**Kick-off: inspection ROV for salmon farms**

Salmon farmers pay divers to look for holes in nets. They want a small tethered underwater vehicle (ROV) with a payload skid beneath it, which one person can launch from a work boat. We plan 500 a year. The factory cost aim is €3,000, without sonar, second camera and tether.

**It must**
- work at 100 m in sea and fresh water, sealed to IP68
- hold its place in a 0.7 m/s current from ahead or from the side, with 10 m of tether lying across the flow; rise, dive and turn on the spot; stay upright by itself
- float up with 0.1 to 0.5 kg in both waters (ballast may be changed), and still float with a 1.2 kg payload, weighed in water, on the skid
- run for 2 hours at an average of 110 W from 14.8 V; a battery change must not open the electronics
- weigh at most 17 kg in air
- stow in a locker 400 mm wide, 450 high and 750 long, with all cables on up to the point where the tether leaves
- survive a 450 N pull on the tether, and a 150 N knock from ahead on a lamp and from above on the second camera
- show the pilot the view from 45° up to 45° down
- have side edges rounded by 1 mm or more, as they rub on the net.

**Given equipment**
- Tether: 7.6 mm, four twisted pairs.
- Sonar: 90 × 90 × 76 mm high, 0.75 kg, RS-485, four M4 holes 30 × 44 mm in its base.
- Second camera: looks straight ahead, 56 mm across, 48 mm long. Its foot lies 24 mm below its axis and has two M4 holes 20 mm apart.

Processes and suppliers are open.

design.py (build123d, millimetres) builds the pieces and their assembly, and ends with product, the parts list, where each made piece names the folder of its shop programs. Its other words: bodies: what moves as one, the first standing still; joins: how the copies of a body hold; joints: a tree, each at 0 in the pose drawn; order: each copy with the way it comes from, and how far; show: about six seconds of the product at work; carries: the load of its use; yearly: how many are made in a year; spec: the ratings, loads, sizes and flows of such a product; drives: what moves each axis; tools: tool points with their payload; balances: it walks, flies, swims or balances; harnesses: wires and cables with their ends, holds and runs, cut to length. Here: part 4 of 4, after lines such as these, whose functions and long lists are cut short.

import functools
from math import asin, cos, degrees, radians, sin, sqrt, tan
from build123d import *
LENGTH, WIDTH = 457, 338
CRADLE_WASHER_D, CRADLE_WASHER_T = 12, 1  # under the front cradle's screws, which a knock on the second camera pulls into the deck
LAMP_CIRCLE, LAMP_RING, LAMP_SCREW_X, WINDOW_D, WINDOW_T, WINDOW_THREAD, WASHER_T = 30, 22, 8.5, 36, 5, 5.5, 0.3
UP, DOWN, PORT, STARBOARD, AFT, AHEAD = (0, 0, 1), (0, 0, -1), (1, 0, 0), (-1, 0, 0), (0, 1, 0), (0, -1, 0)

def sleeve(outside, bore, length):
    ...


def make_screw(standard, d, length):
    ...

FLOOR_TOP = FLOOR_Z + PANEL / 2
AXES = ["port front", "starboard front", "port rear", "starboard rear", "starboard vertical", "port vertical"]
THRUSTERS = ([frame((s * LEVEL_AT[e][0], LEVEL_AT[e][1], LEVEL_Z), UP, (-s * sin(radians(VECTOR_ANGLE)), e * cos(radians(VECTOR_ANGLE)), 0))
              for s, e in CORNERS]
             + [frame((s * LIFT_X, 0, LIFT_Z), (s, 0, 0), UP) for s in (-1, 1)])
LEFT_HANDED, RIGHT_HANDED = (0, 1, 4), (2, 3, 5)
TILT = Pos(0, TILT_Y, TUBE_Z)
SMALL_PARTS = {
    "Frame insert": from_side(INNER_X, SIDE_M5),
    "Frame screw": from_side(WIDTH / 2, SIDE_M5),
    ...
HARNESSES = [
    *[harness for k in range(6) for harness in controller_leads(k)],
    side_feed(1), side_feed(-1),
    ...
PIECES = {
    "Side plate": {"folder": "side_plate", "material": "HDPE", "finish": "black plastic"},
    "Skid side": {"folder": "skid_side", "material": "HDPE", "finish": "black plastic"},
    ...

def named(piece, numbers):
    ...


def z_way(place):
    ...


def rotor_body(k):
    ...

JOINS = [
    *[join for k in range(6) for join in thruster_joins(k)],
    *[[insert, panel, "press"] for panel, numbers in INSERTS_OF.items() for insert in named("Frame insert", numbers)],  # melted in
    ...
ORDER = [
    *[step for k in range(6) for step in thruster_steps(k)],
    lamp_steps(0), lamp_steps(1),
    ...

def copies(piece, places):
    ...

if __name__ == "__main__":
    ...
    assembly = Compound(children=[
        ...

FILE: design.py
        *copies(make_screw("ISO7380", 3, 8), SMALL_PARTS["Lamp screw"]),  # Lamp screw
        *copies(make_screw("ISO7380", 3, 10), SMALL_PARTS["Bulkhead screw"]),  # Bulkhead screw
        *copies(make_screw("ISO7380", 3, 10), SMALL_PARTS["Mount screw"]),  # Mount screw
        *copies(make_screw("ISO4026", 3, 3), SMALL_PARTS["Set screw"]),  # Set screw
        *copies(make_screw("ISO4762", 2.5, 10), SMALL_PARTS["Board screw"]),  # Board screw
        *copies(make_screw("ISO4762", 2.5, 30), SMALL_PARTS["Stack screw"]),  # Stack screw
        *copies(make_screw("ISO4762", 3, 12), SMALL_PARTS["Sensor screw"]),  # Sensor screw
        *copies(make_screw("ISO7380", 5, 8), SMALL_PARTS["Terminal screw"]),  # Terminal screw
        *copies(sleeve(5, 2.2, WASHER_T), SMALL_PARTS["Window washer"]),  # Window washer
        *copies(sleeve(CRADLE_WASHER_D, 4.3, CRADLE_WASHER_T), SMALL_PARTS["Cradle washer"]),  # Cradle washer
        *copies(make_screw("ISO4762", 2, 10), SMALL_PARTS["Window screw"]),  # Window screw
        *copies(make_screw("ISO4762", 2, 6), SMALL_PARTS["Spline screw"]),  # Spline screw
        *copies(make_screw("TAPPING", 2.9, 25), SMALL_PARTS["Cover screw"]),  # Cover screw
        *copies(make_screw("TAPPING", 2.9, 9.5), SMALL_PARTS["Nose screw"]),  # Nose screw
        *copies(make_screw("TAPPING", 2.9, 9.5), SMALL_PARTS["Visor screw"]),  # Visor screw
        *copies(make_screw("TAPPING", 2.2, 6.5), SMALL_PARTS["Servo screw"]),  # Servo screw
        *copies(make_screw("TAPPING", 2.2, 6.5), SMALL_PARTS["Horn screw"]),  # Horn screw

        *copies(make_screw("TAPPING", 2.2, 6.5), SMALL_PARTS["Camera screw"]),  # Camera screw
        *copies(make_screw("WOOD", 2.5, 8), SMALL_PARTS["Arm screw"]),  # Arm screw
    ])


def thrust(turns):
    """Propeller angles for turns of each thruster, counted as pushing toward its nose."""
    return {axis: 360 * n * (1 if k in LEFT_HANDED else -1) for k, (axis, n) in enumerate(zip(AXES, turns))}


product = {
    "name": "Six-thruster inspection ROV with payload skid",
    "yearly": 500,
    "pieces": PIECES,
    "bodies": {"frame": ["Bottom panel-1"], **{f"{axis} rotor": rotor_body(k) for k, axis in enumerate(AXES)},
               "camera head": ["Servo output-1", "Servo horn-1", "Camera cradle-1", "Camera-1", "Spline screw-1",
                               *named("Horn screw", (1, 2)), *named("Camera screw", range(1, 5))]},
    "joins": JOINS,
    "joints": [*[{"name": axis, "type": "hinge", "on": "frame", "moves": f"{axis} rotor", "at": at.position, "axis": z_way(at)}
                 for axis, at in zip(AXES, THRUSTERS)],
               {"name": "camera tilt", "type": "hinge", "on": "frame", "moves": "camera head", "at": TILT.position, "axis": PORT, "range": [-90, 90]}],
    "drives": [*[{"joint": axis, "by": [f"Stator-{k + 1}", f"Magnet ring-{k + 1}"], "rated": 0.35, "peak": 0.5, "speed": 3800 * 6}
                 for k, axis in enumerate(AXES)],
               {"joint": "camera tilt", "by": ["Servo-1", "Servo output-1"], "rated": 0.05, "peak": 0.13, "speed": 300}],
    "tools": [{"on": "Skid floor-1", "at": [0, 0, FLOOR_TOP], "payload_kg": 1.2}],
    "balances": True,
    "harnesses": HARNESSES,
    "order": ORDER,
    "show": [{"light": True, "seconds": 0.5},
             {"move": thrust((0, 0, 0, 0, 3, 3)) | {"camera tilt": 80}, "seconds": 1.5, "steady": True},
             {"move": thrust((-3, -3, 3, 3, 4, 4)) | {"camera tilt": 0}, "seconds": 1.5, "steady": True},
             {"move": thrust((-1, -5, 5, 1, 5, 5)) | {"camera tilt": -45}, "seconds": 1.5, "steady": True},
             {"move": thrust((1, -7, 3, 3, 3, 3)) | {"camera tilt": 0}, "seconds": 1.5, "steady": True}],
    "carries": [{"on": ["Skid floor-1"], "newtons": 12}],
    # Mass: 10.5 kg for the vehicle, 1.2 for the skid, and an estimate of 1.6 for sonar, second camera and lamps.
    "spec": {"size": [WIDTH, None, 390], "grams": 13300, "volts": 14.8, "watts": 110, "run_hours": 2, "ip": 68,
             "loads": [{"on": "Thimble-1", "newtons": 450, "way": AFT},
                       {"on": "Second camera-1", "newtons": 150, "way": DOWN}, {"on": "Lamp body-1", "newtons": 150, "way": AFT},
                       {"on": "Motor base-1", "newtons": 50, "way": -z_way(THRUSTERS[0])}]},
}
